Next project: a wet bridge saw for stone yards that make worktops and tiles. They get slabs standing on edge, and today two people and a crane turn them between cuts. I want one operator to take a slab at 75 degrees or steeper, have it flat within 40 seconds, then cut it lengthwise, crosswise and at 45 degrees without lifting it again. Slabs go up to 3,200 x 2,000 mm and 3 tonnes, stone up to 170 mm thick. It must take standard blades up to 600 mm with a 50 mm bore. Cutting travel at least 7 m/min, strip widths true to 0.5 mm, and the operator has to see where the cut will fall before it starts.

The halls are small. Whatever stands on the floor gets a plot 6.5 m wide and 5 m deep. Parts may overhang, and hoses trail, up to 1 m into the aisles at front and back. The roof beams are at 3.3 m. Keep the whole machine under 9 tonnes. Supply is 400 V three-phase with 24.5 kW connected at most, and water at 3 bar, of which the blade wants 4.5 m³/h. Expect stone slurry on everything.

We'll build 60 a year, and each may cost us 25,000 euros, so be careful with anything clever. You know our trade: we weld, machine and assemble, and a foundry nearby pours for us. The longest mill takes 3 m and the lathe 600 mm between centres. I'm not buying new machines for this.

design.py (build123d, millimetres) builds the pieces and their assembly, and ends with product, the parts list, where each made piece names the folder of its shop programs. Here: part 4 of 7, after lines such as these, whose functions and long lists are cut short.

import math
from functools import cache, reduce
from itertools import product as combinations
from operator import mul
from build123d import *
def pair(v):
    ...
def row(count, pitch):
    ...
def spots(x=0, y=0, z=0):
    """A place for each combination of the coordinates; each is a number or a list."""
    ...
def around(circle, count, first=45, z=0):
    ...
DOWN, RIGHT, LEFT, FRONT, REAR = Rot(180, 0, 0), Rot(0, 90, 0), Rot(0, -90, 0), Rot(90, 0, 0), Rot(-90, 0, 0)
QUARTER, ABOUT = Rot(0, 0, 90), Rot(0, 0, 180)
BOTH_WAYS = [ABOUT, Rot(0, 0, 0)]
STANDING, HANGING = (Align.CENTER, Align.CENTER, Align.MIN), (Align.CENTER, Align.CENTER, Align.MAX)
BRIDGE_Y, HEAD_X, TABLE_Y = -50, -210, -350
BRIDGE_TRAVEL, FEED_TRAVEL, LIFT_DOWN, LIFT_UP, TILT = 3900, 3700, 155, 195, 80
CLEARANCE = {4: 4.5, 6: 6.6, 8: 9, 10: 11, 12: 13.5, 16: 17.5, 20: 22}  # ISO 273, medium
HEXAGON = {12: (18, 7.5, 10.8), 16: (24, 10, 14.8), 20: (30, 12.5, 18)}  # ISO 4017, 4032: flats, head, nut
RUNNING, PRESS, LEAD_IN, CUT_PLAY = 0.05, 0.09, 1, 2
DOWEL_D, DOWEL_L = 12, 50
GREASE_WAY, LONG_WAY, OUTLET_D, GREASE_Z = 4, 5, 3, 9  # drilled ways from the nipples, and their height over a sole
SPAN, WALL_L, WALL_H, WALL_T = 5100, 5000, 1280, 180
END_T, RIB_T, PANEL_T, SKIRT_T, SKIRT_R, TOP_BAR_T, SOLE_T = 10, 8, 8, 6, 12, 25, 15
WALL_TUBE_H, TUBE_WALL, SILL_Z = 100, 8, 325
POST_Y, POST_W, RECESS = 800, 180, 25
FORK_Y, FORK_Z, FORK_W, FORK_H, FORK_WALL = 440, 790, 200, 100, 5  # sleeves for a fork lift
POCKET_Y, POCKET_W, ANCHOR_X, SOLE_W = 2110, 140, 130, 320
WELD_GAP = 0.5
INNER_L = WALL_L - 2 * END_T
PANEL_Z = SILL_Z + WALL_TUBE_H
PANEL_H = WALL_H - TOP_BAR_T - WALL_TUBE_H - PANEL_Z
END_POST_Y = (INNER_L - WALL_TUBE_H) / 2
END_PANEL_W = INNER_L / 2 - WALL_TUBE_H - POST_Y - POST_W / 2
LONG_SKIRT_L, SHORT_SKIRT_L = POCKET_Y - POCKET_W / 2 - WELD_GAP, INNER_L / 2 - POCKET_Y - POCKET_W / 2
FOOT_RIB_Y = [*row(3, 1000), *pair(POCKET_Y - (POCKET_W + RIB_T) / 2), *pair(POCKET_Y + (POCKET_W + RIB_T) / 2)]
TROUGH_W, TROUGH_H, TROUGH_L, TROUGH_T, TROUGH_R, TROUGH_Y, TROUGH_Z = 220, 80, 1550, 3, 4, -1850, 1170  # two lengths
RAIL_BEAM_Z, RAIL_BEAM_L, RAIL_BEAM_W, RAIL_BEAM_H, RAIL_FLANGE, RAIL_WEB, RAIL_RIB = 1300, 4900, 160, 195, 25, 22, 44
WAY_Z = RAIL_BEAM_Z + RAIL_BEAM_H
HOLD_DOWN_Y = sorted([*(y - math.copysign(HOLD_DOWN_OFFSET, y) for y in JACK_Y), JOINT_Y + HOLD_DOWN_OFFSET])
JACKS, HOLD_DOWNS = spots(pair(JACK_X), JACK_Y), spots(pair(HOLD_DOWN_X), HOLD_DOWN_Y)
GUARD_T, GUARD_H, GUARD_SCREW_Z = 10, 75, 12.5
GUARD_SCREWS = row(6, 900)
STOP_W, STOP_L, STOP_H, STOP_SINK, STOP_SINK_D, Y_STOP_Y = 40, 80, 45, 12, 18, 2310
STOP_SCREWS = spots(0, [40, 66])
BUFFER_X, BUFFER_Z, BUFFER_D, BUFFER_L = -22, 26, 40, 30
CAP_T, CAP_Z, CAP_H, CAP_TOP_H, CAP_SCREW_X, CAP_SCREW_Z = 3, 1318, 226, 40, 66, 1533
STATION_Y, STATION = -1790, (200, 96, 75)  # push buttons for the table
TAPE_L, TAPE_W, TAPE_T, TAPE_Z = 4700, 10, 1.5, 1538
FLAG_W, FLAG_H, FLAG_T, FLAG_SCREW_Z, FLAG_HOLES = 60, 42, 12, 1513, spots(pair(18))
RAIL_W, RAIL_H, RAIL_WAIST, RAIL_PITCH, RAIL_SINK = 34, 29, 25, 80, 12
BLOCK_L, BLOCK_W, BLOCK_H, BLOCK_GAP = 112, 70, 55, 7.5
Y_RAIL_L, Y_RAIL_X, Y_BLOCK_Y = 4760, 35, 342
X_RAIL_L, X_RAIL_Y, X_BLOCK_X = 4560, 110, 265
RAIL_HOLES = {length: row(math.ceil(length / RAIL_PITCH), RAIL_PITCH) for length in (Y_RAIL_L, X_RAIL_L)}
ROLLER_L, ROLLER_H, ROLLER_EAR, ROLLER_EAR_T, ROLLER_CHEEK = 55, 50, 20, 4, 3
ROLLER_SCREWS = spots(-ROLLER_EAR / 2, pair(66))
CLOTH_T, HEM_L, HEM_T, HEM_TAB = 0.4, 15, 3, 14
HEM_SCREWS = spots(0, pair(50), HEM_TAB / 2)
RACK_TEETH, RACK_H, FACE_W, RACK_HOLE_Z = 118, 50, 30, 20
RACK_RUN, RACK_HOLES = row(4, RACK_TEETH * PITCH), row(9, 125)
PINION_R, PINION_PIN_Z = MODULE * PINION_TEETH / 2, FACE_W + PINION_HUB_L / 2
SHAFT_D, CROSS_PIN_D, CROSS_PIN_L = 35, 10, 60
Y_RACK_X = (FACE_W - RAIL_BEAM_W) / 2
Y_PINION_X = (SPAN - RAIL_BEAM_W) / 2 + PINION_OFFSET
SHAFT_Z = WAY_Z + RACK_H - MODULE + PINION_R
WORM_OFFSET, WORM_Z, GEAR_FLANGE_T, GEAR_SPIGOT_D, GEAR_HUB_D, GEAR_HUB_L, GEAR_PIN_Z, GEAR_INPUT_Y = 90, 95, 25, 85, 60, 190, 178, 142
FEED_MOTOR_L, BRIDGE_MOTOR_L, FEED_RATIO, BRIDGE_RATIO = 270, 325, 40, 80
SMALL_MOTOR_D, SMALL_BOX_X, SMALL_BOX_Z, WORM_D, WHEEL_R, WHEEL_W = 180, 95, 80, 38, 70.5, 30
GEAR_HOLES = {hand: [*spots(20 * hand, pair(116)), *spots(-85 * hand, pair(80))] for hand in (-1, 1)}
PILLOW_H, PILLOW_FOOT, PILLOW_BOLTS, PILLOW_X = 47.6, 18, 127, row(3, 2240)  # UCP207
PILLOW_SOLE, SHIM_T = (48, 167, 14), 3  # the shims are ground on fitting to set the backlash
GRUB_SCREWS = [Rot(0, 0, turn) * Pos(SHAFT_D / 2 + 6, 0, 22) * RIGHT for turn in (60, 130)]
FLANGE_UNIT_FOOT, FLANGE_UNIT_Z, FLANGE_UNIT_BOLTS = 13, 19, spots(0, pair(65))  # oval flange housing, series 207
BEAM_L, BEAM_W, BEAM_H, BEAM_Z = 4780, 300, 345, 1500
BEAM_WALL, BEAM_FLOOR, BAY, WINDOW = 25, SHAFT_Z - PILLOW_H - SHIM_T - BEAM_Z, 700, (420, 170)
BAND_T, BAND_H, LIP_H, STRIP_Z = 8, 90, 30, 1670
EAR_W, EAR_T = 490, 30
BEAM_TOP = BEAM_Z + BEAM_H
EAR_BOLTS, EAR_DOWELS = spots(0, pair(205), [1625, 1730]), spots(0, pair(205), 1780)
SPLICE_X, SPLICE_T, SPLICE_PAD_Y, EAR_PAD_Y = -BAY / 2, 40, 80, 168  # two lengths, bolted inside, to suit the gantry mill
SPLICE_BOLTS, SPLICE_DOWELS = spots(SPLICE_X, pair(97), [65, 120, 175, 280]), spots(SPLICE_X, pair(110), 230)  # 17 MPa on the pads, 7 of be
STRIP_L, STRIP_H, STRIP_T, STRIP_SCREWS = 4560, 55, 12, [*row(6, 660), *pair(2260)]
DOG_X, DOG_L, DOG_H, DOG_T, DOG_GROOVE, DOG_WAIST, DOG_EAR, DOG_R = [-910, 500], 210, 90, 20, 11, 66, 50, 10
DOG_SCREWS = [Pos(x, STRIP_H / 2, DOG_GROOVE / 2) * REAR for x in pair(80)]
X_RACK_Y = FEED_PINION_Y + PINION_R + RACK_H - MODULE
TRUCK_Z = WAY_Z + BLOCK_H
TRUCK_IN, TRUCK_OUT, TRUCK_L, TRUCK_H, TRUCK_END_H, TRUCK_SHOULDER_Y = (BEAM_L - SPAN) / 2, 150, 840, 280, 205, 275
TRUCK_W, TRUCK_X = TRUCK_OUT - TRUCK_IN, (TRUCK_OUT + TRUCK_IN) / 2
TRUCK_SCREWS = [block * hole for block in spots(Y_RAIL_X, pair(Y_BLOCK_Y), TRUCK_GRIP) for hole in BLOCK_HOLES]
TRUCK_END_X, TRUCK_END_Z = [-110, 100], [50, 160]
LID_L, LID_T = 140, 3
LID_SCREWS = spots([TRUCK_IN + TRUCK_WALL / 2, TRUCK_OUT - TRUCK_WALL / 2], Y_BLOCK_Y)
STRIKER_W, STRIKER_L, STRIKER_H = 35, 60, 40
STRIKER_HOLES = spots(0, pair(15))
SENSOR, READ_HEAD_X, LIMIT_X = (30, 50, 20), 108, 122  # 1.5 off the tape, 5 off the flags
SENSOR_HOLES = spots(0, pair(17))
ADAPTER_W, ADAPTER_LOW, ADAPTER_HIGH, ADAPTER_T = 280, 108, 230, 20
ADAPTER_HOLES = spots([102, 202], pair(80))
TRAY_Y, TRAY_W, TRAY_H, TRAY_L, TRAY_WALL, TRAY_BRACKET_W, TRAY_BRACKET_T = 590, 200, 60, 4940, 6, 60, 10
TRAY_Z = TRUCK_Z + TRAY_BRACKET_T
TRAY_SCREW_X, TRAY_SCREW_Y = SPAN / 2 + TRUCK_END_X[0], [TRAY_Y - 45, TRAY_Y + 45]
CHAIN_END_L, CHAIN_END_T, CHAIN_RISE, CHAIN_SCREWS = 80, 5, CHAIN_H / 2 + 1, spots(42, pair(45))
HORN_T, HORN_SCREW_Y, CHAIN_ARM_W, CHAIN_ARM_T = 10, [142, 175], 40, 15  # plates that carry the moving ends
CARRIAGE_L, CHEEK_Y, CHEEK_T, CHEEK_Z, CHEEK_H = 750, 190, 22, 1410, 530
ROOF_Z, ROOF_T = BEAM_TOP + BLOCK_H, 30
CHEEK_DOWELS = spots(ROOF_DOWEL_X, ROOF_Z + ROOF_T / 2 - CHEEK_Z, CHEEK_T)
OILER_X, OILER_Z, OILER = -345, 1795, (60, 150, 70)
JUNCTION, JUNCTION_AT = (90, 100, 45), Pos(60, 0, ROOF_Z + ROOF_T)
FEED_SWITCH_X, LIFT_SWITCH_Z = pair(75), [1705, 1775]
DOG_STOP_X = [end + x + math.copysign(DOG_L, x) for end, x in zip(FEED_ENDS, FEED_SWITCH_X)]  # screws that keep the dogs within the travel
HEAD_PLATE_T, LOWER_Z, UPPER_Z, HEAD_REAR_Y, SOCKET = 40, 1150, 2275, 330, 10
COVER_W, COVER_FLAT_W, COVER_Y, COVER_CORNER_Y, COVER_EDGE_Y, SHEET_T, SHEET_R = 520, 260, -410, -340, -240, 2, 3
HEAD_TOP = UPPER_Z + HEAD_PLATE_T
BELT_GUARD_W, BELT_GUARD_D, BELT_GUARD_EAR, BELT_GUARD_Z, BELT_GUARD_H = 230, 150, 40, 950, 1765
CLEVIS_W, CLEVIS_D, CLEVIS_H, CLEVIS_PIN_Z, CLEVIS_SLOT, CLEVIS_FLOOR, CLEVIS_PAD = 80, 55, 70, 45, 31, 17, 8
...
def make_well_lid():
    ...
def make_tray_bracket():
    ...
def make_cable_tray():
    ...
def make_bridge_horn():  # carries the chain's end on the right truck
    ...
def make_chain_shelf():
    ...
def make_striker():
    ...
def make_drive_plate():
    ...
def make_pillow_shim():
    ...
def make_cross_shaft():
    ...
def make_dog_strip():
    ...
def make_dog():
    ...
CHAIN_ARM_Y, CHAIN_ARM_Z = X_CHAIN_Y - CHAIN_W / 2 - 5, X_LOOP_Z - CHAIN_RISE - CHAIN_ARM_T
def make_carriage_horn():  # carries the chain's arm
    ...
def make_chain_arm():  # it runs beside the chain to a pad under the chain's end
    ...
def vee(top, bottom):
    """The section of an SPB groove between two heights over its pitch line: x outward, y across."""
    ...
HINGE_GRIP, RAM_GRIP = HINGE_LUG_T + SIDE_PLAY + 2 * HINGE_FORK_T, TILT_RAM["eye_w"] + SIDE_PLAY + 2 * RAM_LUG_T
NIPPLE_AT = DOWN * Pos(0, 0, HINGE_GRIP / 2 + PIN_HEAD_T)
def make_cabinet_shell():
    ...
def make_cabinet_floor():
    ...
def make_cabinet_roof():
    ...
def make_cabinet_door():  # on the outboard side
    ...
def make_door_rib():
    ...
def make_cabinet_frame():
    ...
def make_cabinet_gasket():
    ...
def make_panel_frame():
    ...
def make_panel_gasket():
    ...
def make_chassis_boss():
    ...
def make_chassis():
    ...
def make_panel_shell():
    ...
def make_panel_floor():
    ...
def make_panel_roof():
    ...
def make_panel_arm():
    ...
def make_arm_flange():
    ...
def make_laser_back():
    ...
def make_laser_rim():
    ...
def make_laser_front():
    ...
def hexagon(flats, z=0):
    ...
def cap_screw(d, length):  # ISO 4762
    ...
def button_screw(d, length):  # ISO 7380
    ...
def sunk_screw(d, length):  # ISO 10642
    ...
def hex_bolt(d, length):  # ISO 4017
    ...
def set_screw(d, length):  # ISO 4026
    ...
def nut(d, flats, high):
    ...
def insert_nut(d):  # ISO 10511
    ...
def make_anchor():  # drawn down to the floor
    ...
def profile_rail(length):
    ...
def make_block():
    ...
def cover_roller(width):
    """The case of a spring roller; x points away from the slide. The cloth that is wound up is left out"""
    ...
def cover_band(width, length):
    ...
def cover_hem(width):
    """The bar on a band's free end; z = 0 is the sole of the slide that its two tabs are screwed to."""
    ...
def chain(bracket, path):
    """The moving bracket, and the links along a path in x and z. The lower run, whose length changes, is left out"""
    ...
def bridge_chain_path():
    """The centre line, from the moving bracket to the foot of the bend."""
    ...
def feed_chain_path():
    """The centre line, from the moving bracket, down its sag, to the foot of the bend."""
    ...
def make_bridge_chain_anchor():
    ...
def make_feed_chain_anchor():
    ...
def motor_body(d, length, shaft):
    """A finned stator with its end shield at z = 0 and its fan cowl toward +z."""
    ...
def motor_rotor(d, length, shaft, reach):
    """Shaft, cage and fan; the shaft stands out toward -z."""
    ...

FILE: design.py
def make_main_motor():
    """y is up; the terminal box lies on the right."""
    feet = Pos(0, -MOTOR_H, MOTOR_C + MOTOR_B / 2)
    with BuildPart() as motor:
        add(motor_body(MOTOR_AC, MOTOR_L, MOTOR_D))
        holes(MOTOR_AC, 3, DOWN)  # the shaft's shoulder stands proud of the end shield
        holes(MOTOR_SHOULDER + 2 * RUNNING, 20, DOWN)
        with Locations(*places(feet, spots(pair(MOTOR_A / 2 - 10)))):
            Box(90, MOTOR_FOOT, MOTOR_B + 60, align=(Align.CENTER, Align.MIN, Align.CENTER))
        with Locations(*places(feet, spots(pair(MOTOR_A / 2 - 43)))):
            Box(24, 70, MOTOR_B + 60, align=(Align.CENTER, Align.MIN, Align.CENTER))
        holes(14.5, MOTOR_FOOT, feet, spots(pair(MOTOR_A / 2), 0, pair(MOTOR_B / 2)), FRONT)
        with BuildSketch(Plane.YZ.offset(0.4 * MOTOR_AC - 20)):
            with Locations((0, TERMINAL_Y)):
                RectangleRounded(TERMINAL_W, TERMINAL_W, 15)
        extrude(amount=TERMINAL_X - 0.4 * MOTOR_AC + 20)
    return motor.part


def make_main_rotor():
    with BuildPart() as rotor:
        add(motor_rotor(MOTOR_AC, MOTOR_L, MOTOR_D, MOTOR_E))
        Cylinder(MOTOR_SHOULDER / 2, 19, align=STANDING)
        extrude(key_seat(PULLEY_KEY[0], -MOTOR_E / 2, MOTOR_D), KEY_H)
        tapped(16, Pos(0, 0, -MOTOR_E), DOWN)
    return rotor.part


def gear_case(hand):
    """The flange lies on z = 0 and the output runs along z; the worm lies along y on the side that hand gives."""
    worm = Pos(hand * WORM_OFFSET, 0, WORM_Z) * FRONT
    with BuildPart() as case:
        extrude(Pos(-hand * 22) * oblong(164, 260, 15), GEAR_FLANGE_T)
        revolve(stepped([(GEAR_SPIGOT_D - RUNNING, 0), (120, GEAR_FLANGE_T), (200, 150), (130, 165)], start=-5), Axis.Z)
        with Locations(*spots(z=[45, 70, 120, 140])):
            Cylinder(104, 5)  # cooling ribs
        with Locations(worm):
            add(turned([(90, GEAR_INPUT_Y - 12), (140, GEAR_INPUT_Y)], start=-120))
        holes(GEAR_HUB_D + 2 * RUNNING, GEAR_HUB_L, Pos(0, 0, -5), DOWN)
        holes(2 * WHEEL_R + 4, WHEEL_W + 0.6, Pos(0, 0, WORM_Z + WHEEL_W / 2 + 0.3))
        holes(WORM_D + 2 * RUNNING, GEAR_INPUT_Y + 105, worm, Pos(0, 0, GEAR_INPUT_Y))
        holes(CLEARANCE[10], GEAR_FLANGE_T, GEAR_HOLES[hand], DOWN)
    return case.part


def make_worm_wheel():
    with BuildPart() as wheel:
        revolve(stepped([(GEAR_HUB_D, WORM_Z - WHEEL_W / 2), (2 * WHEEL_R, WORM_Z + WHEEL_W / 2), (GEAR_HUB_D, GEAR_HUB_L)], [(SHAFT_D, GEAR_HUB_L)]), Axis.Z)
        holes(CROSS_PIN_D, GEAR_HUB_D, Pos(GEAR_HUB_D / 2, 0, GEAR_PIN_Z), RIGHT)
    return wheel.part


def gear_motor(length, hand):
    with BuildPart() as motor:
        add(motor_body(SMALL_MOTOR_D, length, WORM_D))
        with Locations((-hand * SMALL_BOX_X, 0, SMALL_BOX_Z)):
            Box(50, 90, 90)  # terminal box
    return motor.part


def make_pillow_block():  # the shaft lies along x
    with BuildPart() as housing:
        extrude(oblong(*PILLOW_SOLE), PILLOW_FOOT)
        with BuildSketch(Plane.YZ):
            with Locations((0, PILLOW_H)):
                Circle(45)
                Rectangle(90, PILLOW_H, align=(Align.CENTER, Align.MAX))
        extrude(amount=16, both=True)
        holes(46 + 2 * RUNNING, 48, Pos(24, 0, PILLOW_H), RIGHT)
        holes(58 + 2 * RUNNING, 12.2, Pos(6.1, 0, PILLOW_H), RIGHT)
        holes(17, PILLOW_FOOT, spots(0, pair(PILLOW_BOLTS / 2)), DOWN)
    return housing.part


def make_flange_housing():
    with BuildPart() as housing:
        with BuildSketch():
            Circle(48)
            SlotOverall(156, 40, rotation=90)
        extrude(amount=FLANGE_UNIT_FOOT)
        Cylinder(45, 34.5, align=STANDING)
        holes(46 + 2 * RUNNING, 34.5, DOWN)
        holes(58 + 2 * RUNNING, 12.2, Pos(0, 0, FLANGE_UNIT_Z + 6.1))
        holes(14, FLANGE_UNIT_FOOT, FLANGE_UNIT_BOLTS, DOWN)
    return housing.part


def make_roller_stud():
    """Thread, eccentric collar, shoulder, race and head; the rollers are drawn with the race."""
    end = WHEEL_L + 2 * WHEEL_SHOULDER
    with BuildPart() as stud:
        revolve(stepped([(WHEEL_STUD, -ECCENTRIC_L), (ECCENTRIC_D - 0.03, 0), (44, 5), (52, end - 5), (44, end)], start=-WHEEL_STUD_L, lead=0.5), Axis.Z)
        extrude(hexagon(14, end), -8, mode=Mode.SUBTRACT)
    return stud.part


def make_track_roller():
    inside = [(44 + 2 * RUNNING, 5 - RUNNING), (52 + RUNNING, WHEEL_L + 2 * WHEEL_SHOULDER - 5 + RUNNING), (44 + 2 * RUNNING, WHEEL_L + WHEEL_SHOULDER)]
    return turned([(WHEEL_D, WHEEL_L + WHEEL_SHOULDER)], inside, WHEEL_SHOULDER)


def o_ring(bore, z):  # ISO 3601
    with BuildPart() as seal:
        with Locations((0, 0, z + CORD_GROOVE[0] / 2)):
            Torus((bore - CORD_GROOVE[1]) / 2, CORD / 2)
    return seal.part


def hinge_leaf(moving):
    """Half of a weld-on hinge about y: the lower half lies on the cabinet's side and holds the pin, the upper lies on the door."""
    with BuildPart() as leaf:
        if moving:
            Box(50, KNUCKLE_L, LEAF_T, align=(Align.MIN, Align.MIN, Align.MAX))
            add(REAR * turned([(KNUCKLE_D, KNUCKLE_L)], lead=0.5))
            holes(DOOR_PIN_D + 2 * RUNNING, KNUCKLE_L, FRONT)
        else:
            add(FRONT * turned([(KNUCKLE_D, KNUCKLE_L)], lead=0.5))
            with Locations((KNUCKLE_D / 2 + 1, -1, -2)):
                Box(LEAF_T + 2, KNUCKLE_L - 2, 50, align=(Align.MAX, Align.MAX, Align.MAX))
                Box(LEAF_T, KNUCKLE_L, GASKET_GAP + DOOR_T, align=(Align.CENTER, Align.MAX, Align.MAX), mode=Mode.SUBTRACT)
            holes(DOOR_PIN_D, KNUCKLE_L, REAR)
    return leaf.part


def make_door_pin():
    return turned([(DOOR_PIN_D, KNUCKLE_L + PIN_PLAY), (KNUCKLE_D - 2, KNUCKLE_L + 3)], start=-KNUCKLE_L, lead=0.5)


def make_latch_body():
    return turned([(BUTTON_D, 0), (28, 5)], [(12 + 2 * RUNNING, 5)], PIN_PLAY - LATCH_GRIP, 0.5)


def make_latch_wing():
    with BuildPart() as wing:
        revolve(stepped([(12, 5), (24, 12)], start=-LATCH_GRIP), Axis.Z)
        with Locations((0, 0, -LATCH_GRIP)):
            Box(LATCH_SQUARE, LATCH_SQUARE, 5, align=HANGING)
        with Locations((0, 0, 11)):
            Box(8, 50, 20, align=STANDING)
    return wing.part


def make_latch_cam():
    """The tongue, with the screw that holds it on the wing's square; its ramps draw it behind the cabinet's frame."""
    with BuildPart() as cam:
        with BuildSketch(Plane.YZ.offset(-10)):
            add(outline(symmetric([(3, -LATCH_GRIP), (10, -LATCH_GRIP - 3), (10, -LATCH_GRIP - 5)])))
        extrude(amount=48)
        split(bisect_by=Plane((31, 0, -LATCH_GRIP), z_dir=(-3, 0, -7)))
        with Locations((0, 0, -LATCH_GRIP - 5)):
            Cylinder(6.5, 4, align=HANGING)
        with Locations((0, 0, -LATCH_GRIP)):
            Box(LATCH_SQUARE, LATCH_SQUARE, 5, align=HANGING, mode=Mode.SUBTRACT)
    return cam.part


def make_insert_ring():
    """The inner ring with its balls; two grub screws lock it on the shaft."""
    with BuildPart() as piece:
        revolve(stepped([(46, -6), (58, 6), (46, 27)], [(SHAFT_D, 27)], -18, 0.5), Axis.Z)
        holes(6, 10, GRUB_SCREWS)
    return piece.part


def ram_eye(x, way, pin, eye_w, neck):
    with BuildPart() as eye:
        with BuildSketch(Plane.XZ):
            with Locations((x + way * neck / 2, 0)):
                Rectangle(neck, 1.6 * pin)
            with Locations((x, 0)):
                Circle(pin)
                Circle(pin / 2, mode=Mode.SUBTRACT)
        extrude(amount=eye_w / 2, both=True)
    return eye.part


def ram_ports(closed, neck, base, gland, **_):
    return [neck + base + 4, closed - neck - 12 - gland]


def ram_barrel(bore, rod, closed, tube, pin, eye_w, neck, base, piston, gland, port):
    """The rear pin lies along y, the rod points to +x and the ports face +z."""
    front = closed - neck - 12
    with BuildPart() as barrel:
        add(RIGHT * turned([(tube, front)], start=neck, lead=2))
        with Locations(*spots(ram_ports(closed, neck, base, gland))):
            Cylinder(port / 2, tube / 2 + 10, align=STANDING)
        holes(bore, front - gland - neck - base, Pos(neck + base), LEFT)
        holes(rod + 2 * RUNNING, gland, Pos(front), RIGHT)
        add(ram_eye(0, 1, pin, eye_w, neck))
    return barrel.part


def ram_rod(bore, rod, closed, tube, pin, eye_w, neck, base, piston, gland, port):
    with BuildPart() as piece:
        add(RIGHT * turned([(bore - 2 * RUNNING, neck + base + piston), (rod, closed - neck + 2)], start=neck + base))
        add(ram_eye(closed, -1, pin, eye_w, neck))
    return piece.part

def make_lift_rod():
    """It hangs from its tapped end."""
    bottom = LIFT_PIN_Z + LIFT_RAM["neck"] + LIFT_RAM["base"] + LIFT_DOWN - UPPER_Z
    with BuildPart() as rod:
        revolve(stepped([(LIFT_RAM["bore"] - 2 * RUNNING, bottom + LIFT_RAM["piston"]), (LIFT_RAM["rod"], 0)], start=bottom), Axis.Z)
        tapped(16, Pos(0, 0))
    return rod.part


def make_belt():
    with BuildPart() as belt:
        with BuildSketch(mode=Mode.PRIVATE) as pitch_line:
            with Locations((0, BELT_CENTRES / 2)):
                SlotCenterToCenter(BELT_CENTRES, PULLEY_D, rotation=90)
        section = Pos(PULLEY_D / 2, BELT_CENTRES / 2) * FRONT * vee(GROOVE_ABOVE, GROOVE_ABOVE - BELT_H)
        sweep(section, pitch_line.sketch.face().outer_wire())
    return belt.part


def make_coupling():
    half = COUPLING_GAP / 2 + COUPLING_HUB
    with BuildPart() as coupling:
        revolve(stepped([(85, -COUPLING_GAP), (95, COUPLING_GAP), (85, half)], start=-half), Axis.Z)
        for z in (-half, COUPLING_GAP / 2):
            holes(TAIL_D, COUPLING_HUB, Pos(0, 0, z), DOWN)
            with Locations((0, 0, z)):
                hub_keyway(TAIL_D, COUPLING_HUB)
    return coupling.part


def make_blade():
    with BuildPart() as blade:
        Cylinder(BLADE_D / 2, KERF)  # diamond segments
        holes(BLADE_D - 24, (KERF - BLADE_T) / 2, [Pos(0, 0, KERF / 2), Pos(0, 0, -KERF / 2) * DOWN])
        with BuildSketch():
            Circle(BLADE_BORE / 2)
            with PolarLocations(BLADE_D / 2, SEGMENTS):
                SlotOverall(44, 6)
        extrude(amount=KERF, both=True, mode=Mode.SUBTRACT)
    return blade.part


def make_water_valve():
    """Centred on its ball, with a hose tail below."""
    end = VALVE_L / 2
    with BuildPart() as valve:
        revolve(stepped([(20, -end), (30, PIPE_THREAD_L - end), (38, end - PIPE_THREAD_L), (30, end)], [(VALVE_BORE, end)], -end - VALVE_TAIL, 0.5), Axis.Z)
        with Locations(FRONT):
            Cylinder(9, 34, align=STANDING)
        extrude(hexagon(32, end), -PIPE_THREAD_L)
        Sphere(VALVE_BALL / 2 + 0.02, mode=Mode.SUBTRACT)
        holes(10 + RUNNING, 34, FRONT, DOWN)
        holes(PIPE_THREAD, PIPE_THREAD_L, Pos(0, 0, end))
    return valve.part


def make_valve_ball():
    """With its stem and lever, drawn open."""
    with BuildPart() as ball:
        Sphere(VALVE_BALL / 2)
        with Locations(FRONT):
            Cylinder(5, 40, align=STANDING)
            with Locations((0, 38, 40)):
                Box(18, 100, 6, align=STANDING)
        Cylinder(VALVE_BORE / 2, VALVE_BALL, mode=Mode.SUBTRACT)
    return ball.part


def make_hose_elbow():
    """It screws onto the pipe's end at z = 0; the hose tail points to the rear."""
    tail = Pos(0, 0, ELBOW_Z - PIPE_TOP) * REAR
    with BuildPart() as elbow:
        revolve(stepped([(31, 32)], start=-PIPE_THREAD_L), Axis.Z)
        extrude(hexagon(32), -PIPE_THREAD_L)
        with Locations(tail):
            Cylinder(10, ELBOW_L, align=STANDING)
        holes(PIPE_THREAD, PIPE_THREAD_L, Pos(0, 0))
        holes(18, 25, DOWN)
        holes(16, ELBOW_L, tail, DOWN)
    return elbow.part


GREASE_NIPPLE_D = 6  # thread, major diameter
GREASE_NIPPLE_DEEP = 5.5  # length of the thread
GREASE_NIPPLE_AF = 7  # hexagon, across flats
GREASE_NIPPLE_BODY = 3  # height of the hexagon
GREASE_NIPPLE_ANGLE = 0  # the head's lean from the thread's axis
GREASE_NIPPLE_Z = 3  # height at which the head's axis leaves the thread's
GREASE_NIPPLE_OUT = 0  # along the head's axis to its foot
GREASE_NIPPLE_HEAD = 6.5  # diameter of the head's bead, which the coupler grips


def make_grease_nipple():
    lean = math.radians(GREASE_NIPPLE_ANGLE)
    along = (math.sin(lean), 0, math.cos(lean))
    with BuildPart() as nipple:
        Cylinder(GREASE_NIPPLE_D / 2, GREASE_NIPPLE_DEEP, align=(Align.CENTER, Align.CENTER, Align.MAX))
        chamfer(nipple.edges().group_by(Axis.Z)[0], 0.6)
        with BuildSketch():
            RegularPolygon(GREASE_NIPPLE_AF / 2, 6, major_radius=False, rotation=30)  # a flat faces +x
        extrude(amount=GREASE_NIPPLE_BODY)
        with BuildSketch(Plane(origin=(0, 0, GREASE_NIPPLE_Z), x_dir=(along[2], 0, -along[0]), z_dir=(0, -1, 0))):  # half the head
            f = GREASE_NIPPLE_OUT
            Polygon((0, 0), (3, 0), (3, f), (2.45, f + 1.4), (2.45, f + 2.8), (GREASE_NIPPLE_HEAD / 2, f + 3.8), (GREASE_NIPPLE_HEAD / 2, f + 4.9), (1.6, f + 7.5), (0, f + 7.5), align=None)
        revolve(axis=Axis((0, 0, GREASE_NIPPLE_Z), along))
        with Locations(Plane(origin=(0, 0, GREASE_NIPPLE_Z), x_dir=(along[2], 0, -along[0]), z_dir=along).offset(GREASE_NIPPLE_OUT + 7.5)):
            Cylinder(1, 1, mode=Mode.SUBTRACT)
            with Locations((0, 0, -0.9)):
                Sphere(0.9)  # the ball that closes it
        with Locations((0, 0, -GREASE_NIPPLE_DEEP)):
            Cylinder(1.25, GREASE_NIPPLE_DEEP + GREASE_NIPPLE_Z, align=(Align.CENTER, Align.CENTER, Align.MIN), mode=Mode.SUBTRACT)
    return nipple.part


def make_hub_cap():
    r, floor, rim = HUB_D / 2, -32, CAP_GROOVE_Z + 2 * CAP_GROOVE_W
    bead = [(r, CAP_GROOVE_Z + CAP_GROOVE_W - 1), (r - CAP_BEAD, CAP_GROOVE_Z + 1), (r - CAP_BEAD, CAP_GROOVE_Z), (r, CAP_GROOVE_Z)]
    with BuildPart() as cap:
        revolve(Plane.XZ * outline([(0, floor - 2), (r + 2, floor - 2), (r + 2, rim), (r, rim), *bead, (r, 0), (r - 2, 0), (r - 2, floor), (0, floor)]), Axis.Z)
    return cap.part


def make_nozzle():
    return turned([(26, 25), (18, 45)], [(16, 20), (10, 45)])


def make_mains_plug():  # IEC 60309
    return turned([(50, 50), (84, 150), (PLUG_D, 180), (70, 250)], [(0, 185), (62, 250)])


def make_hose_coupling():
    return turned([(30, 40), (HOSE_COUPLING_D, 60)], [(16, 60)])


def device_foot(size):
    with BuildPart() as foot:
        Box(size[0], size[1] + 2 * DEVICE_EAR, DEVICE_BASE, align=STANDING)
        holes(CLEARANCE[4], DEVICE_BASE, ears(size), DOWN)
    return foot.part


def switchgear(size):
    """A case with a raised front and a row of screw terminals along its top and bottom."""
    w, h, d = size
    with BuildPart() as device:
        add(device_foot(size))
        Box(w, h, 0.7 * d, align=STANDING)
        Box(w, 0.6 * h, d, align=STANDING)
        with Locations((0, 0, d)):
            Box(0.6 * w, 0.25 * h, 4, mode=Mode.SUBTRACT)
        holes(6, 6, spots(row(w // 22, 20), pair(0.4 * h), 0.7 * d))
    return device.part


def enclosure(size):
    with BuildPart() as box:
        add(device_foot(size))
        extrude(oblong(*size[:2], 8), size[2])
    return box.part


def make_table_station():
    with BuildPart() as station:
        add(enclosure(STATION))
        with Locations(*spots(row(4, 45), 0, STATION[2])):
            Cylinder(15, 12, align=STANDING)
    return station.part


def make_filter_fan():
    with BuildPart() as fan:
        add(device_foot(FAN))
        extrude(oblong(*FAN[:2], 6), FAN[2])
        holes(VENT_D, FAN[2] - 3, DOWN)
        with Locations(*spots(0, row(7, 11), FAN[2])):
            Box(70, 6, 8, mode=Mode.SUBTRACT)
    return fan.part


def make_oiler():
    w, h, d = OILER
    with BuildPart() as oiler:
        add(device_foot(OILER))
        with Locations(*spots(0, pair(h / 2 - 15))):
            Box(w, 30, d, align=STANDING)
        with Locations(Pos(0, 0, d / 2 + 2) * FRONT):
            Cylinder(w / 2 - 2, h - 20)  # reservoir
        with Locations((0, 0, d)):
            Box(14, h, 10, align=STANDING)  # pump lever
    return oiler.part


def make_laser():
    with BuildPart() as laser:
        add(device_foot(LASER_SIZE))
        Box(30, 24, LASER_SIZE[2], align=STANDING)
        with Locations(Pos(0, 0, LASER_SIZE[2]) * RIGHT):
            Cylinder(13, 110)
        holes(14, 4, Pos(55, 0, LASER_SIZE[2]), RIGHT)
    return laser.part


def instrument(size):
    """A bezel in front of the panel, and a case behind it."""
    w, h, d = size
    with BuildPart() as device:
        extrude(oblong(w + 20, h + 2 * DEVICE_EAR, 4), DEVICE_BASE)
        Box(w, h, d, align=HANGING)
        with Locations((0, 0, DEVICE_BASE)):
            Box(w - 6, h - 6, 3, mode=Mode.SUBTRACT)
        holes(CLEARANCE[4], DEVICE_BASE, ears(size), DOWN)
    return device.part


def make_push_button():
    return turned([(20, -20), (BUTTON_D, 0), (29, 8), (22, 12)], start=-50)


def make_stop_button():
    return turned([(20, -20), (BUTTON_D, 0), (29, 10), (20, 18), (40, 32)], start=-50, lead=3)


def make_block_sensor():
    return plate(oblong(*SENSOR[:2], 3), SENSOR[2], (CLEARANCE[4], SENSOR_HOLES))


def barrel_sensor(reach, d=18, flats=24):
    """M18 x 1 or M12 x 1, with its lock nut on z = 0."""
    with BuildPart() as sensor:
        revolve(stepped([(d, 25), (10, 35)], start=-reach, lead=0.5), Axis.Z)
        extrude(hexagon(flats), 4)
    return sensor.part


def make_hose_fitting():
    with BuildPart() as fitting:
        revolve(stepped([(10, 0), (12, 35)], start=-7, lead=0.5), Axis.Z)
        extrude(hexagon(14), 8)
        holes(GREASE_WAY, 42, Pos(0, 0, 35))
    return fitting.part


def gland(thread):
    with BuildPart() as piece:
        revolve(stepped([(thread, 0), (thread + 6, GLAND_H)], [(thread - 9, GLAND_H)], -12), Axis.Z)
        extrude(hexagon(thread + 8), 8)
        holes(thread - 9, GLAND_H, DOWN)
    return piece.part


def make_star_knob():
    with BuildPart() as knob:
        revolve(stepped([(8, 0), (20, 12), (50, 28)], start=-16), Axis.Z)
        holes(16, 28, around(58, 7, z=28))
    return knob.part


def make_power_pack():
    w, length, h = PACK
    with BuildPart() as pack:
        extrude(oblong(w + 230, length, 10), SOLE_T)
        extrude(oblong(w, length, 25), h)  # tank
        with Locations((0, 150, h)):
            add(turned([(250, 20), (160, 90), (200, 400)], lead=8))  # pump motor
        with Locations((0, -PACK_VALVES_Y, h)):
            Box(260, 120, 110, align=STANDING)  # valve block
            with Locations(*spots(row(3, 85), 0, 110)):
                Box(50, 200, 50, align=STANDING)  # solenoid valves
        with Locations(PACK_BOX_AT):
            Box(*PACK_BOX, align=STANDING)  # terminal box
            with Locations(*PACK_GLANDS):
                Cylinder(9, PACK_BOX[2] + PACK_GLAND_H, align=STANDING)
        with Locations((160, -30, h)):
            Cylinder(35, 50, align=STANDING)  # filler
        holes(CLEARANCE[20], SOLE_T, PACK_ANCHORS, DOWN)
    return pack.part


# ---------------------------------------------------------------- assembly

PLACED = {}


def copies(name, piece, *levels):
    """Copies of a piece at every place; they are noted under its name for the lists in product."""
    new = [place * piece for place in places(*levels)]
    PLACED.setdefault(name, []).extend(new)
    return new


def up(z):
    return Pos(0, 0, z)


if __name__ == "__main__":
    ACROSS = Plane.YZ.location  # a flat piece that faces +x
    panel_x = WALL_T / 2 - RECESS - PANEL_T
    inner_guard = Pos(-RAIL_BEAM_W / 2, 0, WAY_Z) * ABOUT * ACROSS
    outer_guard = Pos(RAIL_BEAM_W / 2, 0, WAY_Z) * ACROSS
    y_racks = places(SIDES, spots(Y_RACK_X, RACK_RUN, WAY_Z), QUARTER)
    x_racks = places(BRIDGE, spots(RACK_RUN, X_RACK_Y, BEAM_TOP + FACE_W / 2), FRONT * ABOUT)
    stops = [*places(SIDES, up(WAY_Z), Y_STOPS), *places(BRIDGE, up(BEAM_TOP), X_STOPS)]
    wall_way, beam_way = RAIL_BEAM_W + 2 * GUARD_T, BEAM_W + 2 * GUARD_T
    wall_rollers, beam_rollers = places(WALLS, up(WAY_Z), Y_ROLLERS), places(BRIDGE, up(BEAM_TOP), X_ROLLERS)
    truck_hems, roof_hems = places(BRIDGE, WALLS, up(TRUCK_Z), TRUCK_HEMS), places(HEAD, up(ROOF_Z), ROOF_HEMS)
    wall_band, beam_band, cloth = (RAIL_BEAM_L - TRUCK_L) / 2 - ROLLER_L, (BEAM_L - CARRIAGE_L) / 2 - ROLLER_L, up(ROLLER_H - BLOCK_H)
    chain_ends = [TRUCKS[1] * Y_CHAIN_END, HEAD * X_CHAIN_END]
    tray_brackets = places(BRIDGE, spots(pair(TRAY_SCREW_X), TRUCK_L / 2, TRUCK_Z), ACROSS)
    end_caps = places(WALLS, BOTH_WAYS, Pos(0, -RAIL_BEAM_L / 2, CAP_Z), FRONT)
    flags = places(SIDES[1], outer_guard, spots([Y_BLOCK_Y + y for y in pair(BRIDGE_TRAVEL / 2)], FLAG_SCREW_Z - WAY_Z, GUARD_T))
    station = SIDES[1] * up(RAIL_BEAM_Z) * STATION_AT
    beam_guards = places(BRIDGE, BOTH_WAYS, Pos(0, -BEAM_W / 2, BEAM_TOP), FRONT)
    strip = BRIDGE * Pos(0, -BEAM_W / 2 - BAND_T, STRIP_Z) * FRONT
    dogs = places(strip, spots(DOG_X, 0, STRIP_T - DOG_GROOVE))
    ears_inside = places(BRIDGE, BOTH_WAYS, Pos(BEAM_L / 2 - EAR_T))
    cheek = Pos(0, -CHEEK_Y, CHEEK_Z) * FRONT
    dowels = [*places(ears_inside, EAR_DOWELS, LEFT), *places(HEAD, BOTH_WAYS, cheek, CHEEK_DOWELS),
              *places(HEAD, HOUSING_DOWELS, up(SPINDLE_Z + HOUSING_TOP - HOUSING_DOWEL_DEPTH + DOWEL_L)), *places(BRIDGE, Pos(-DOWEL_L / 2, 0, BEAM_Z), SPLICE_DOWELS, LEFT)]
    strikers = [*places(TRUCKS, Y_STRIKERS, DOWN), *places(HEAD, up(ROOF_Z), X_STRIKERS, DOWN)]
    sensors = [*(truck * Pos(x, Y_BLOCK_Y) * DOWN for truck, x in zip(TRUCKS, (READ_HEAD_X, LIMIT_X))),
               *places(HEAD, CHEEK_FACE, spots(PIPE_X, LIFT_SWITCH_Z), QUARTER)]
    truck_ends = places(BRIDGE, spots(pair(SPAN / 2 + TRUCK_X), 0, TRUCK_Z + TRUCK_END_H))
    bridge_horn = TRUCKS[1] * Pos(0, TRUCK_L / 2 + HORN_T) * FRONT
    carriage_horn = HEAD * Pos(-CARRIAGE_L / 2 - HORN_T, 0, ROOF_Z) * ACROSS
    bridge_motor = BRIDGE_GEAR * Pos(WORM_OFFSET, -GEAR_INPUT_Y, WORM_Z) * FRONT
    feed_motor = FEED_GEAR * Pos(-WORM_OFFSET, -GEAR_INPUT_Y, WORM_Z) * FRONT
    main_motor = HEAD * Pos(0, MOTOR_Y, MOTOR_Z) * FRONT
    lift_pin = CLEVIS * up(CLEVIS_PIN_Z) * RIGHT
    belt_guard = HEAD * Pos(0, HEAD_REAR_Y + SHEET_T, BELT_GUARD_Z)
    hood = HOOD_BACK * up(HOOD_BACK_T)
    holder = HEAD * Pos(PIPE_X, PIPE_Y, HEAD_TOP)
    laser_box = LASER_BACK * up(LASER_BACK_T)
    feet = places(TABLE, BOTH_WAYS, spots(TABLE_FOOT_X, pair(TABLE_FOOT_Y)))
    hinges = [TABLE * Pos(x, HINGE_Y, HINGE_Z) for x in pair(HINGE_X)]
    hinge_pins = [hinge * way for hinge, way in zip(hinges, (RIGHT, LEFT))]
    ram_pins = [TABLE * Pos(x, *at) * way for at in (RAM_FOOT, RAM_HEAD) for x, way in zip(pair(RAM_X), (LEFT, RIGHT))]
    ram_fork = spots(pair((RAM_GRIP - RAM_LUG_T) / 2))
    rests = places(TABLE, spots(pair(REST_X), (PEDESTAL_L - FRAME_TUBE) / 2))
    deck = TABLE * up(DECK_Z + DECK_TUBE_H / 2)
    table_switches = places([HOME_BRACKET, DOWN_BRACKET], Pos(0, SWITCH_HOLE_Y), DOWN)
    nipples = [*places(hinge_pins, NIPPLE_AT), *places(TRUCKS, TRUCK_NIPPLES, WAY_MOUTH), *places(HEAD, up(ROOF_Z), ROOF_NIPPLES, WAY_MOUTH), *places(HOUSINGS, HOUSING_NIPPLE)]
    large_glands = [*(CABINET_AT * GLAND_AT[name] for name in GLANDS if GLANDS[name] == 40), PANEL_AT * PANEL_GLAND]
    small_glands, sensor_glands = [[CABINET_AT * GLAND_AT[name] for name in GLANDS if GLANDS[name] == size] for size in (25, 16)]
    device_feet = [*places(station, ears(STATION)), *places(laser_box, LASER_FOOT, ears(LASER_SIZE)), *places(HEAD, CHEEK_FACE, Pos(OILER_X, OILER_Z), ears(OILER)),
                   *places(PANEL_FACE, SCREEN_AT, ears(SCREEN)), *places(PANEL_FACE, METER_AT, ears(METER)),
                   *places(HEAD, JUNCTION_AT, ears(JUNCTION))]

    def on_chassis(name):
        return copies(name, switchgear(DEVICES[name][0]), CHASSIS_FACE, DEVICES[name][1])

    assembly = Compound(children=[
        *copies("Anchor sole", make_anchor_sole(), WALLS, spots(0, pair(POCKET_Y))),  # Anchor sole
        *copies("Foot rib", make_foot_rib(), WALLS, spots(0, FOOT_RIB_Y), FRONT, up(-RIB_T / 2)),  # Foot rib
        *copies("Pocket back", make_pocket_back(), WALLS, BOTH_WAYS, spots(WALL_T / 2 - 2 * TUBE_WALL - RIB_T, pair(POCKET_Y), (SILL_Z + SOLE_T) / 2), ACROSS),  # Pocket back
        *copies("Wall tube", make_wall_tube(), spots(z=[SILL_Z, PANEL_Z + PANEL_H]), WALLS, up(WALL_TUBE_H / 2)),  # Wall tube
        *copies("Long skirt", make_long_skirt(), WALLS, BOTH_WAYS, spots(0, pair(LONG_SKIRT_L / 2 + WELD_GAP)), FRONT),  # Long skirt
        *copies("Short skirt", make_short_skirt(), WALLS, BOTH_WAYS, spots(0, pair((INNER_L - SHORT_SKIRT_L) / 2)), FRONT),  # Short skirt
        *copies("Middle post", make_middle_post(), WALLS, spots(0, pair(POST_Y), PANEL_Z + PANEL_H / 2)),  # Middle post
        *copies("End post", make_end_post(), WALLS, spots(0, pair(END_POST_Y), PANEL_Z + PANEL_H / 2)),  # End post
        *copies("End panel", make_end_panel(), WALLS, BOTH_WAYS, spots(panel_x, pair(POST_Y + (POST_W + END_PANEL_W) / 2), PANEL_Z + PANEL_H / 2), ACROSS),  # End panel
        *copies("Middle panel", make_middle_panel(), WALLS, BOTH_WAYS, Pos(panel_x, 0, PANEL_Z + PANEL_H / 2), ACROSS),  # Middle panel
        *copies("Fork sleeve", make_fork_sleeve(), WALLS, spots(0, pair(FORK_Y), FORK_Z)),  # Fork sleeve
        *copies("Top bar", make_top_bar(), SIDES, up(WALL_H - TOP_BAR_T)),  # Top bar
        *copies("Wall end", make_wall_end(), SIDES, Pos(0, -INNER_L / 2), FRONT),  # Wall end
        *copies("Vented end", make_vented_end(), SIDES, ABOUT, Pos(0, -INNER_L / 2), FRONT),  # Vented end
        *copies("Hose trough", make_hose_trough(), WALLS[1], Pos(WALL_T / 2, TROUGH_Y + TROUGH_L, TROUGH_Z), spots(0, pair(TROUGH_L / 2)), FRONT),  # Hose trough
        *copies("Anchor", make_anchor(), [*places(WALLS, spots(pair(ANCHOR_X), pair(POCKET_Y))), *places(feet, spots(TABLE_ANCHOR[0], pair(TABLE_ANCHOR[1]))),
                                          *places(Pos(PACK_X, PACK_Y), PACK_ANCHORS)], up(SOLE_T)),  # Anchor
        *copies("Levelling bolt", hex_bolt(20, 30), WALLS, JACKS, up(RAIL_BEAM_Z - HEXAGON[20][1])),  # Levelling bolt
        *copies("Packer", make_packer(), SIDES, spots(0, HOLD_DOWN_Y, WALL_H)),  # Packer
        *copies("Rail beam", make_rail_beam(), SIDES, up(RAIL_BEAM_Z)),  # Rail beam
        *copies("Short rail beam", make_short_rail_beam(), SIDES, up(RAIL_BEAM_Z)),  # Short rail beam
        *copies("Hold-down screw", cap_screw(16, 65), SIDES, HOLD_DOWNS, up(RAIL_BEAM_Z + RAIL_FLANGE)),  # Hold-down screw
        *copies("Inner guard", make_inner_guard(), SIDES, inner_guard),  # Inner guard
        *copies("Outer guard", make_outer_guard(), SIDES, outer_guard),  # Outer guard
        *copies("Beam guard", make_beam_guard(), beam_guards),  # Beam guard
        *copies("Guard screw", button_screw(8, 25), [*places(SIDES, inner_guard), *places(SIDES, outer_guard), *beam_guards], spots(GUARD_SCREWS, -GUARD_SCREW_Z, GUARD_T)),  # Guard screw
        *copies("Rack", make_rack(), [*y_racks, *x_racks]),  # Rack
        *copies("Rack screw", cap_screw(8, 40), [*y_racks, *x_racks], spots(RACK_HOLES, -FACE_W / 2, RACK_HOLE_Z), FRONT),  # Rack screw
        *copies("Wall rail", profile_rail(Y_RAIL_L), Y_WAYS),  # Wall rail
        *copies("Wall rail screw", cap_screw(8, 30), Y_WAYS, spots(RAIL_HOLES[Y_RAIL_L], 0, RAIL_H - RAIL_SINK)),  # Wall rail screw
        *copies("Truck block", make_block(), BRIDGE, Y_WAYS, spots(pair(Y_BLOCK_Y))),  # Truck block
        *copies("End stop", make_end_stop(), stops),  # End stop
        *copies("End stop screw", cap_screw(10, 50), stops, STOP_SCREWS, up(STOP_H - STOP_SINK)),  # End stop screw
        *copies("Buffer", turned([(8, 0), (BUFFER_D, BUFFER_L)], start=-23), stops, up(BUFFER_Z), FRONT),  # Buffer
        *copies("Wall cover roller", cover_roller(wall_way), wall_rollers),  # Wall cover roller
        *copies("Beam cover roller", cover_roller(beam_way), beam_rollers),  # Beam cover roller
        *copies("Roller screw", button_screw(6, 16), [*wall_rollers, *beam_rollers], ROLLER_SCREWS, up(ROLLER_EAR_T)),  # Roller screw
        *copies("Front band", cover_band(wall_way, wall_band + BRIDGE_Y), truck_hems[::2], cloth),  # Front band
        *copies("Rear band", cover_band(wall_way, wall_band - BRIDGE_Y), truck_hems[1::2], cloth),  # Rear band
        *copies("Left band", cover_band(beam_way, beam_band + HEAD_X), roof_hems[0], cloth),  # Left band
        *copies("Right band", cover_band(beam_way, beam_band - HEAD_X), roof_hems[1], cloth),  # Right band
        *copies("Truck hem", cover_hem(wall_way), truck_hems),  # Truck hem
        *copies("Roof hem", cover_hem(beam_way), roof_hems),  # Roof hem
        *copies("Hem screw", cap_screw(4, 10), [*truck_hems, *roof_hems], HEM_SCREWS, RIGHT, up(HEM_T)),  # Hem screw
        *copies("End cap", make_end_cap(), end_caps),  # End cap
        *copies("End cap screw", cap_screw(8, 12), end_caps, spots(pair(CAP_SCREW_X), CAP_SCREW_Z - CAP_Z, CAP_T)),  # End cap screw
        *copies("Magnetic tape", plate(oblong(TAPE_L, TAPE_W), TAPE_T), SIDES[0], outer_guard, Pos(0, TAPE_Z - WAY_Z, GUARD_T)),  # Magnetic tape
        *copies("Limit flag", make_limit_flag(), flags),  # Limit flag
        *copies("Flag screw", button_screw(6, 20), flags, FLAG_HOLES, up(FLAG_T)),  # Flag screw
        *copies("Table station", make_table_station(), station),  # Table station
        *copies("Device screw", cap_screw(4, 10), device_feet, up(DEVICE_BASE)),  # Device screw
        *copies("Power pack", make_power_pack(), Pos(PACK_X, PACK_Y)),  # Power pack
        *copies("Mains plug", make_mains_plug(), PLUGS[0]),  # Mains plug
        *copies("Hose coupling", make_hose_coupling(), PLUGS[1]),  # Hose coupling
        *copies("Floor mat", plate(oblong(*FLOOR_MAT[:2]), FLOOR_MAT[2]), spots(pair(FLOOR_MAT[0] / 2 + 1), FLOOR_MAT_REAR - FLOOR_MAT[1] / 2)),  # Floor mat

        *copies("Bridge beam", make_bridge_beam(), BRIDGE, up(BEAM_Z)),  # Bridge beam
        *copies("Short bridge beam", make_short_bridge_beam(), BRIDGE, up(BEAM_Z)),  # Short bridge beam
        *copies("Splice bolt", hex_bolt(20, 80), BRIDGE, Pos(-SPLICE_T, 0, BEAM_Z), SPLICE_BOLTS, LEFT),  # Splice bolt
        *copies("Truck", make_truck(), TRUCKS),  # Truck
        *copies("Truck bolt", hex_bolt(20, 55), ears_inside, EAR_BOLTS, LEFT),  # Truck bolt
        *copies("Dowel", turned([(DOWEL_D, DOWEL_L)], lead=1.2), dowels, up(-DOWEL_L)),  # Dowel
        *copies("Truck block screw", cap_screw(8, 90), TRUCKS, TRUCK_SCREWS),  # Truck block screw
        *copies("Striker", make_striker(), strikers),  # Striker
        *copies("Striker screw", cap_screw(8, 55), strikers, STRIKER_HOLES, up(STRIKER_H)),  # Striker screw
        *copies("Read head", make_block_sensor(), sensors[0]),  # Read head
        *copies("Limit switch", make_block_sensor(), sensors[1:]),  # Limit switch
        *copies("Sensor screw", cap_screw(4, 25), sensors, SENSOR_HOLES, up(SENSOR[2])),  # Sensor screw
        *copies("Well lid", make_well_lid(), truck_ends, BOTH_WAYS, Pos(-TRUCK_X)),  # Well lid
        *copies("Tray bracket", make_tray_bracket(), tray_brackets),  # Tray bracket
        *copies("Lid screw", button_screw(8, 16), truck_ends, BOTH_WAYS, Pos(-TRUCK_X, 0, LID_T), LID_SCREWS),  # Lid screw
        *copies("Bracket screw", cap_screw(10, 25), tray_brackets, spots(TRAY_BRACKET_T, TRUCK_END_Z), RIGHT),  # Bracket screw

        *copies("Cable tray", make_cable_tray(), BRIDGE, Pos(0, TRAY_Y, TRAY_Z)),  # Cable tray
        *copies("Tray screw", sunk_screw(8, 16), BRIDGE, spots(pair(TRAY_SCREW_X), TRAY_SCREW_Y, TRAY_Z + TRAY_WALL)),  # Tray screw
        *copies("Bridge horn", make_bridge_horn(), bridge_horn),  # Bridge horn
        *copies("Carriage horn", make_carriage_horn(), carriage_horn),  # Carriage horn
        *copies("Chain shelf", make_chain_shelf(), chain_ends[0], up(-CHAIN_RISE - HORN_T)),  # Chain shelf
        *copies("Chain arm", make_chain_arm(), HEAD, up(CHAIN_ARM_Z)),  # Chain arm
        *copies("Bridge chain", chain(make_bridge_chain_anchor(), bridge_chain_path()), chain_ends[0]),  # Bridge chain
        *copies("Feed chain", chain(make_feed_chain_anchor(), feed_chain_path()), chain_ends[1]),  # Feed chain
        *copies("Bridge chain anchor", make_bridge_chain_anchor(), CHAIN_ANCHORS[0]),  # Bridge chain anchor
        *copies("Feed chain anchor", make_feed_chain_anchor(), CHAIN_ANCHORS[1]),  # Feed chain anchor
        *copies("Chain screw", button_screw(6, 20), [*CHAIN_ANCHORS, *chain_ends], CHAIN_SCREWS, up(CHAIN_END_T - CHAIN_RISE)),  # Chain screw
        *copies("Chain nut", insert_nut(6), [anchor * up(-CHAIN_RISE - t) for anchor, t in zip(CHAIN_ANCHORS, (TROUGH_T, TRAY_WALL))], CHAIN_SCREWS, DOWN),  # Chain nut
        *copies("Horn screw", cap_screw(10, 25), [*places(bridge_horn, spots(TRUCK_END_X[1], TRUCK_END_Z)), *places(carriage_horn, spots(HORN_SCREW_Y, ROOF_T / 2))], DOWN),  # Horn screw
        *copies("Pillow shim", make_pillow_shim(), BRIDGE, spots(PILLOW_X, 0, BEAM_Z + BEAM_FLOOR)),  # Pillow shim
        *copies("Pillow block", make_pillow_block(), BRIDGE, spots(PILLOW_X, 0, SHAFT_Z - PILLOW_H)),  # Pillow block
        *copies("Insert ring", make_insert_ring(), CROSS_SHAFT, spots(PILLOW_X), RIGHT),  # Insert ring
        *copies("Grub screw", set_screw(6, 6), CROSS_SHAFT, spots([*PILLOW_X, FLANGE_UNIT_X]), RIGHT, GRUB_SCREWS),  # Grub screw
        *copies("Pillow screw", cap_screw(16, 45), BRIDGE, spots(PILLOW_X, pair(PILLOW_BOLTS / 2), SHAFT_Z - PILLOW_H + PILLOW_FOOT)),  # Pillow screw
        *copies("Flange housing", make_flange_housing(), TRUCKS[1], FLANGE_UNIT),  # Flange housing
        *copies("Flange insert", make_insert_ring(), CROSS_SHAFT, Pos(FLANGE_UNIT_X), RIGHT),  # Flange insert
        *copies("Flange screw", cap_screw(12, 35), TRUCKS[1], FLANGE_UNIT, FLANGE_UNIT_BOLTS, up(FLANGE_UNIT_FOOT)),  # Flange screw
        *copies("Cross shaft", make_cross_shaft(), CROSS_SHAFT),  # Cross shaft
        *copies("Pinion", make_pinion(), [*Y_PINIONS, FEED_SHAFT]),  # Pinion
        *copies("Spring pin", ring(CROSS_PIN_D - 4, CROSS_PIN_D, CROSS_PIN_L), [*places(CROSS_SHAFT, spots([*pair(Y_PINION_X + PINION_PIN_Z), BRIDGE_GEAR_X - GEAR_PIN_Z])),
                *places(FEED_SHAFT, spots(z=[PINION_PIN_Z, FEED_DROP + GEAR_PIN_Z]), RIGHT)], up(-CROSS_PIN_L / 2)),  # Spring pin
        *copies("Drive plate", make_drive_plate(), BRIDGE_GEAR, up(-ADAPTER_T)),  # Drive plate
        *copies("Drive plate screw", cap_screw(12, 40), BRIDGE_GEAR, ADAPTER_HOLES),  # Drive plate screw
        *copies("Bridge gear case", gear_case(1), BRIDGE_GEAR),  # Bridge gear case
        *copies("Bridge worm wheel", make_worm_wheel(), CROSS_SHAFT, Pos(BRIDGE_GEAR_X), LEFT),  # Bridge worm wheel
        *copies("Bridge motor", gear_motor(BRIDGE_MOTOR_L, 1), bridge_motor),  # Bridge motor
        *copies("Bridge rotor", motor_rotor(SMALL_MOTOR_D, BRIDGE_MOTOR_L, WORM_D, GEAR_INPUT_Y + 100), bridge_motor),  # Bridge rotor
        *copies("Gear case screw", cap_screw(10, 40), [*places(BRIDGE_GEAR, GEAR_HOLES[1]), *places(FEED_GEAR, GEAR_HOLES[-1])], up(GEAR_FLANGE_T)),  # Gear case screw
        *copies("Beam rail", profile_rail(X_RAIL_L), BRIDGE, X_WAYS),  # Beam rail
        *copies("Beam rail screw", cap_screw(8, 30), BRIDGE, X_WAYS, spots(RAIL_HOLES[X_RAIL_L], 0, RAIL_H - RAIL_SINK)),  # Beam rail screw
        *copies("Dog strip", make_dog_strip(), strip),  # Dog strip
        *copies("Strip screw", sunk_screw(8, 25), strip, spots(STRIP_SCREWS, 0, STRIP_T)),  # Strip screw
        *copies("Dog stop", cap_screw(8, 10), strip, spots(DOG_STOP_X, 0, STRIP_T)),  # Dog stop
        *copies("Dog", make_dog(), dogs),  # Dog
        *copies("Set screw", set_screw(6, 20), [*places(dogs, DOG_SCREWS), *places([*places(HEAD, TRIPS), holder * up(HOLDER_T / 2)], Pos(PIPE_D / 2), RIGHT),
                *places(CLEVIS, CLEVIS_SET, up((LIFT_RAM["pin"] - PIN_PLAY) / 2))], up(20)),  # Set screw

        *copies("Laser back", make_laser_back(), LASER_BACK),  # Laser back
        *copies("Laser back screw", cap_screw(10, 25), laser_box, LASER_SCREWS),  # Laser back screw
        *copies("Laser pin", turned([(LASER_PIN_D, LASER_PIN_L)], lead=0.6), LASER_BACK, LASER_PINS),  # Laser pin
        *copies("Line laser", make_laser(), laser_box, LASER_FOOT),  # Line laser
        *copies("Laser rim", make_laser_rim(), laser_box),  # Laser rim
        *copies("Laser front", make_laser_front(), laser_box, up(HOOD_DEPTH)),  # Laser front
        *copies("Star knob", make_star_knob(), laser_box, up(HOOD_DEPTH + SHEET_T)),  # Star knob
        *copies("Cabinet floor", make_cabinet_floor(), CABINET_AT),  # Cabinet floor
        *copies("Cabinet shell", make_cabinet_shell(), CABINET_AT),  # Cabinet shell
        *copies("Cabinet roof", make_cabinet_roof(), CABINET_AT, up(CABINET[2] - SHEET_T)),  # Cabinet roof
        *copies("Cabinet screw", cap_screw(10, 25), TRUCKS[1], CABINET_SCREWS, up(TRUCK_H + BOX_FLOOR_T)),  # Cabinet screw
        *copies("Cabinet frame", make_cabinet_frame(), DOOR, up(-BOX_FRAME_T)),  # Cabinet frame
        *copies("Cabinet gasket", make_cabinet_gasket(), DOOR),  # Cabinet gasket
        *copies("Cabinet door", make_cabinet_door(), DOOR, up(GASKET_GAP)),  # Cabinet door
        *copies("Door rib", make_door_rib(), DOOR, spots(0, DOOR_RIB_Y, GASKET_GAP - DOOR_RIB / 2)),  # Door rib
        *copies("Fixed leaf", hinge_leaf(False), DOOR, DOOR_HINGES),  # Fixed leaf
        *copies("Door leaf", hinge_leaf(True), DOOR, DOOR_HINGES),  # Door leaf
        *copies("Door pin", make_door_pin(), DOOR, DOOR_HINGES, REAR),  # Door pin
        *copies("Latch body", make_latch_body(), DOOR, LATCHES),  # Latch body
        *copies("Latch wing", make_latch_wing(), DOOR, LATCHES),  # Latch wing
        *copies("Latch cam", make_latch_cam(), DOOR, LATCHES),  # Latch cam
        *copies("Latch nut", nut(BUTTON_D, 27, 5), DOOR, LATCHES, up(-DOOR_T), DOWN),  # Latch nut
        *copies("Earth stud", turned([(12, 2), (10, 8), (6, EARTH_STUD_L)], lead=0.5), list(EARTH_STUDS.values())),  # Earth stud
        *copies("Face screw", cap_screw(4, 16), PANEL_FACE, FACE_SCREWS),  # Face screw
        *copies("Chassis boss", make_chassis_boss(), CHASSIS_FACE, CHASSIS_SCREWS, up(-CHASSIS_T - CHASSIS_BOSS_L)),  # Chassis boss
        *copies("Chassis", make_chassis(), CHASSIS_FACE, up(-CHASSIS_T)),  # Chassis
        *copies("Chassis screw", button_screw(8, 16), CHASSIS_FACE, CHASSIS_SCREWS),  # Chassis screw
        *on_chassis("Main breaker"),  # Main breaker
        *on_chassis("Branch breaker"),  # Branch breaker
        *on_chassis("Contactor"),  # Contactor
        *on_chassis("Overload relay"),  # Overload relay
        *on_chassis("Inverter"),  # Inverter
        *on_chassis("PLC"),  # PLC
        *on_chassis("Safety relay"),  # Safety relay
        *on_chassis("Power supply"),  # Power supply
        *on_chassis("Terminal strip"),  # Terminal strip
        *copies("Switchgear screw", cap_screw(4, 10), CHASSIS_FACE, [ear for size, at in DEVICES.values() for ear in places(at, ears(size))], up(DEVICE_BASE)),  # Switchgear screw
        *copies("Filter fan", make_filter_fan(), CABINET_AT, VENTS),  # Filter fan
        *copies("Fan screw", cap_screw(4, 12), CABINET_AT, VENTS, ears(FAN), up(DEVICE_BASE)),  # Fan screw
        *copies("Fan nut", insert_nut(4), CABINET_AT, VENTS, ears(FAN), up(-SHEET_T), DOWN),  # Fan nut
        *copies("Large gland", gland(40), large_glands),  # Large gland
        *copies("Large gland nut", nut(40, 48, 7), large_glands, up(-SHEET_T), DOWN),  # Large gland nut
        *copies("Small gland", gland(25), small_glands),  # Small gland
        *copies("Small gland nut", nut(25, 32, 6), small_glands, up(-SHEET_T), DOWN),  # Small gland nut
        *copies("Sensor gland", gland(16), sensor_glands),  # Sensor gland
        *copies("Sensor gland nut", nut(16, 22, 5), sensor_glands, up(-SHEET_T), DOWN),  # Sensor gland nut
        *copies("Arm flange", make_arm_flange(), ARM_ROOT, FRONT),  # Arm flange
        *copies("Arm screw", cap_screw(10, 30), ARM_ROOT, FRONT, spots(TRUCK_END_X, TRUCK_END_Z, ARM_FLANGE_T)),  # Arm screw
        *copies("Panel arm", make_panel_arm(), ARM_ROOT, Pos(PANEL_X, -ARM_FLANGE_T - ARM_L / 2, ARM_Z)),  # Panel arm
        *copies("Panel floor", make_panel_floor(), PANEL_AT),  # Panel floor
        *copies("Panel shell", make_panel_shell(), PANEL_AT),  # Panel shell
        *copies("Panel roof", make_panel_roof(), PANEL_AT, up(PANEL[2] - SHEET_T)),  # Panel roof
        *copies("Panel screw", button_screw(8, 16), PANEL_FOOT, spots(0, ARM_SCREW_Y, BOX_FLOOR_T)),  # Panel screw
        *copies("Panel frame", make_panel_frame(), PANEL_FACE, up(-PANEL_FACE_T - GASKET_GAP - BOX_FRAME_T)),  # Panel frame
        *copies("Panel gasket", make_panel_gasket(), PANEL_FACE, up(-PANEL_FACE_T - GASKET_GAP)),  # Panel gasket
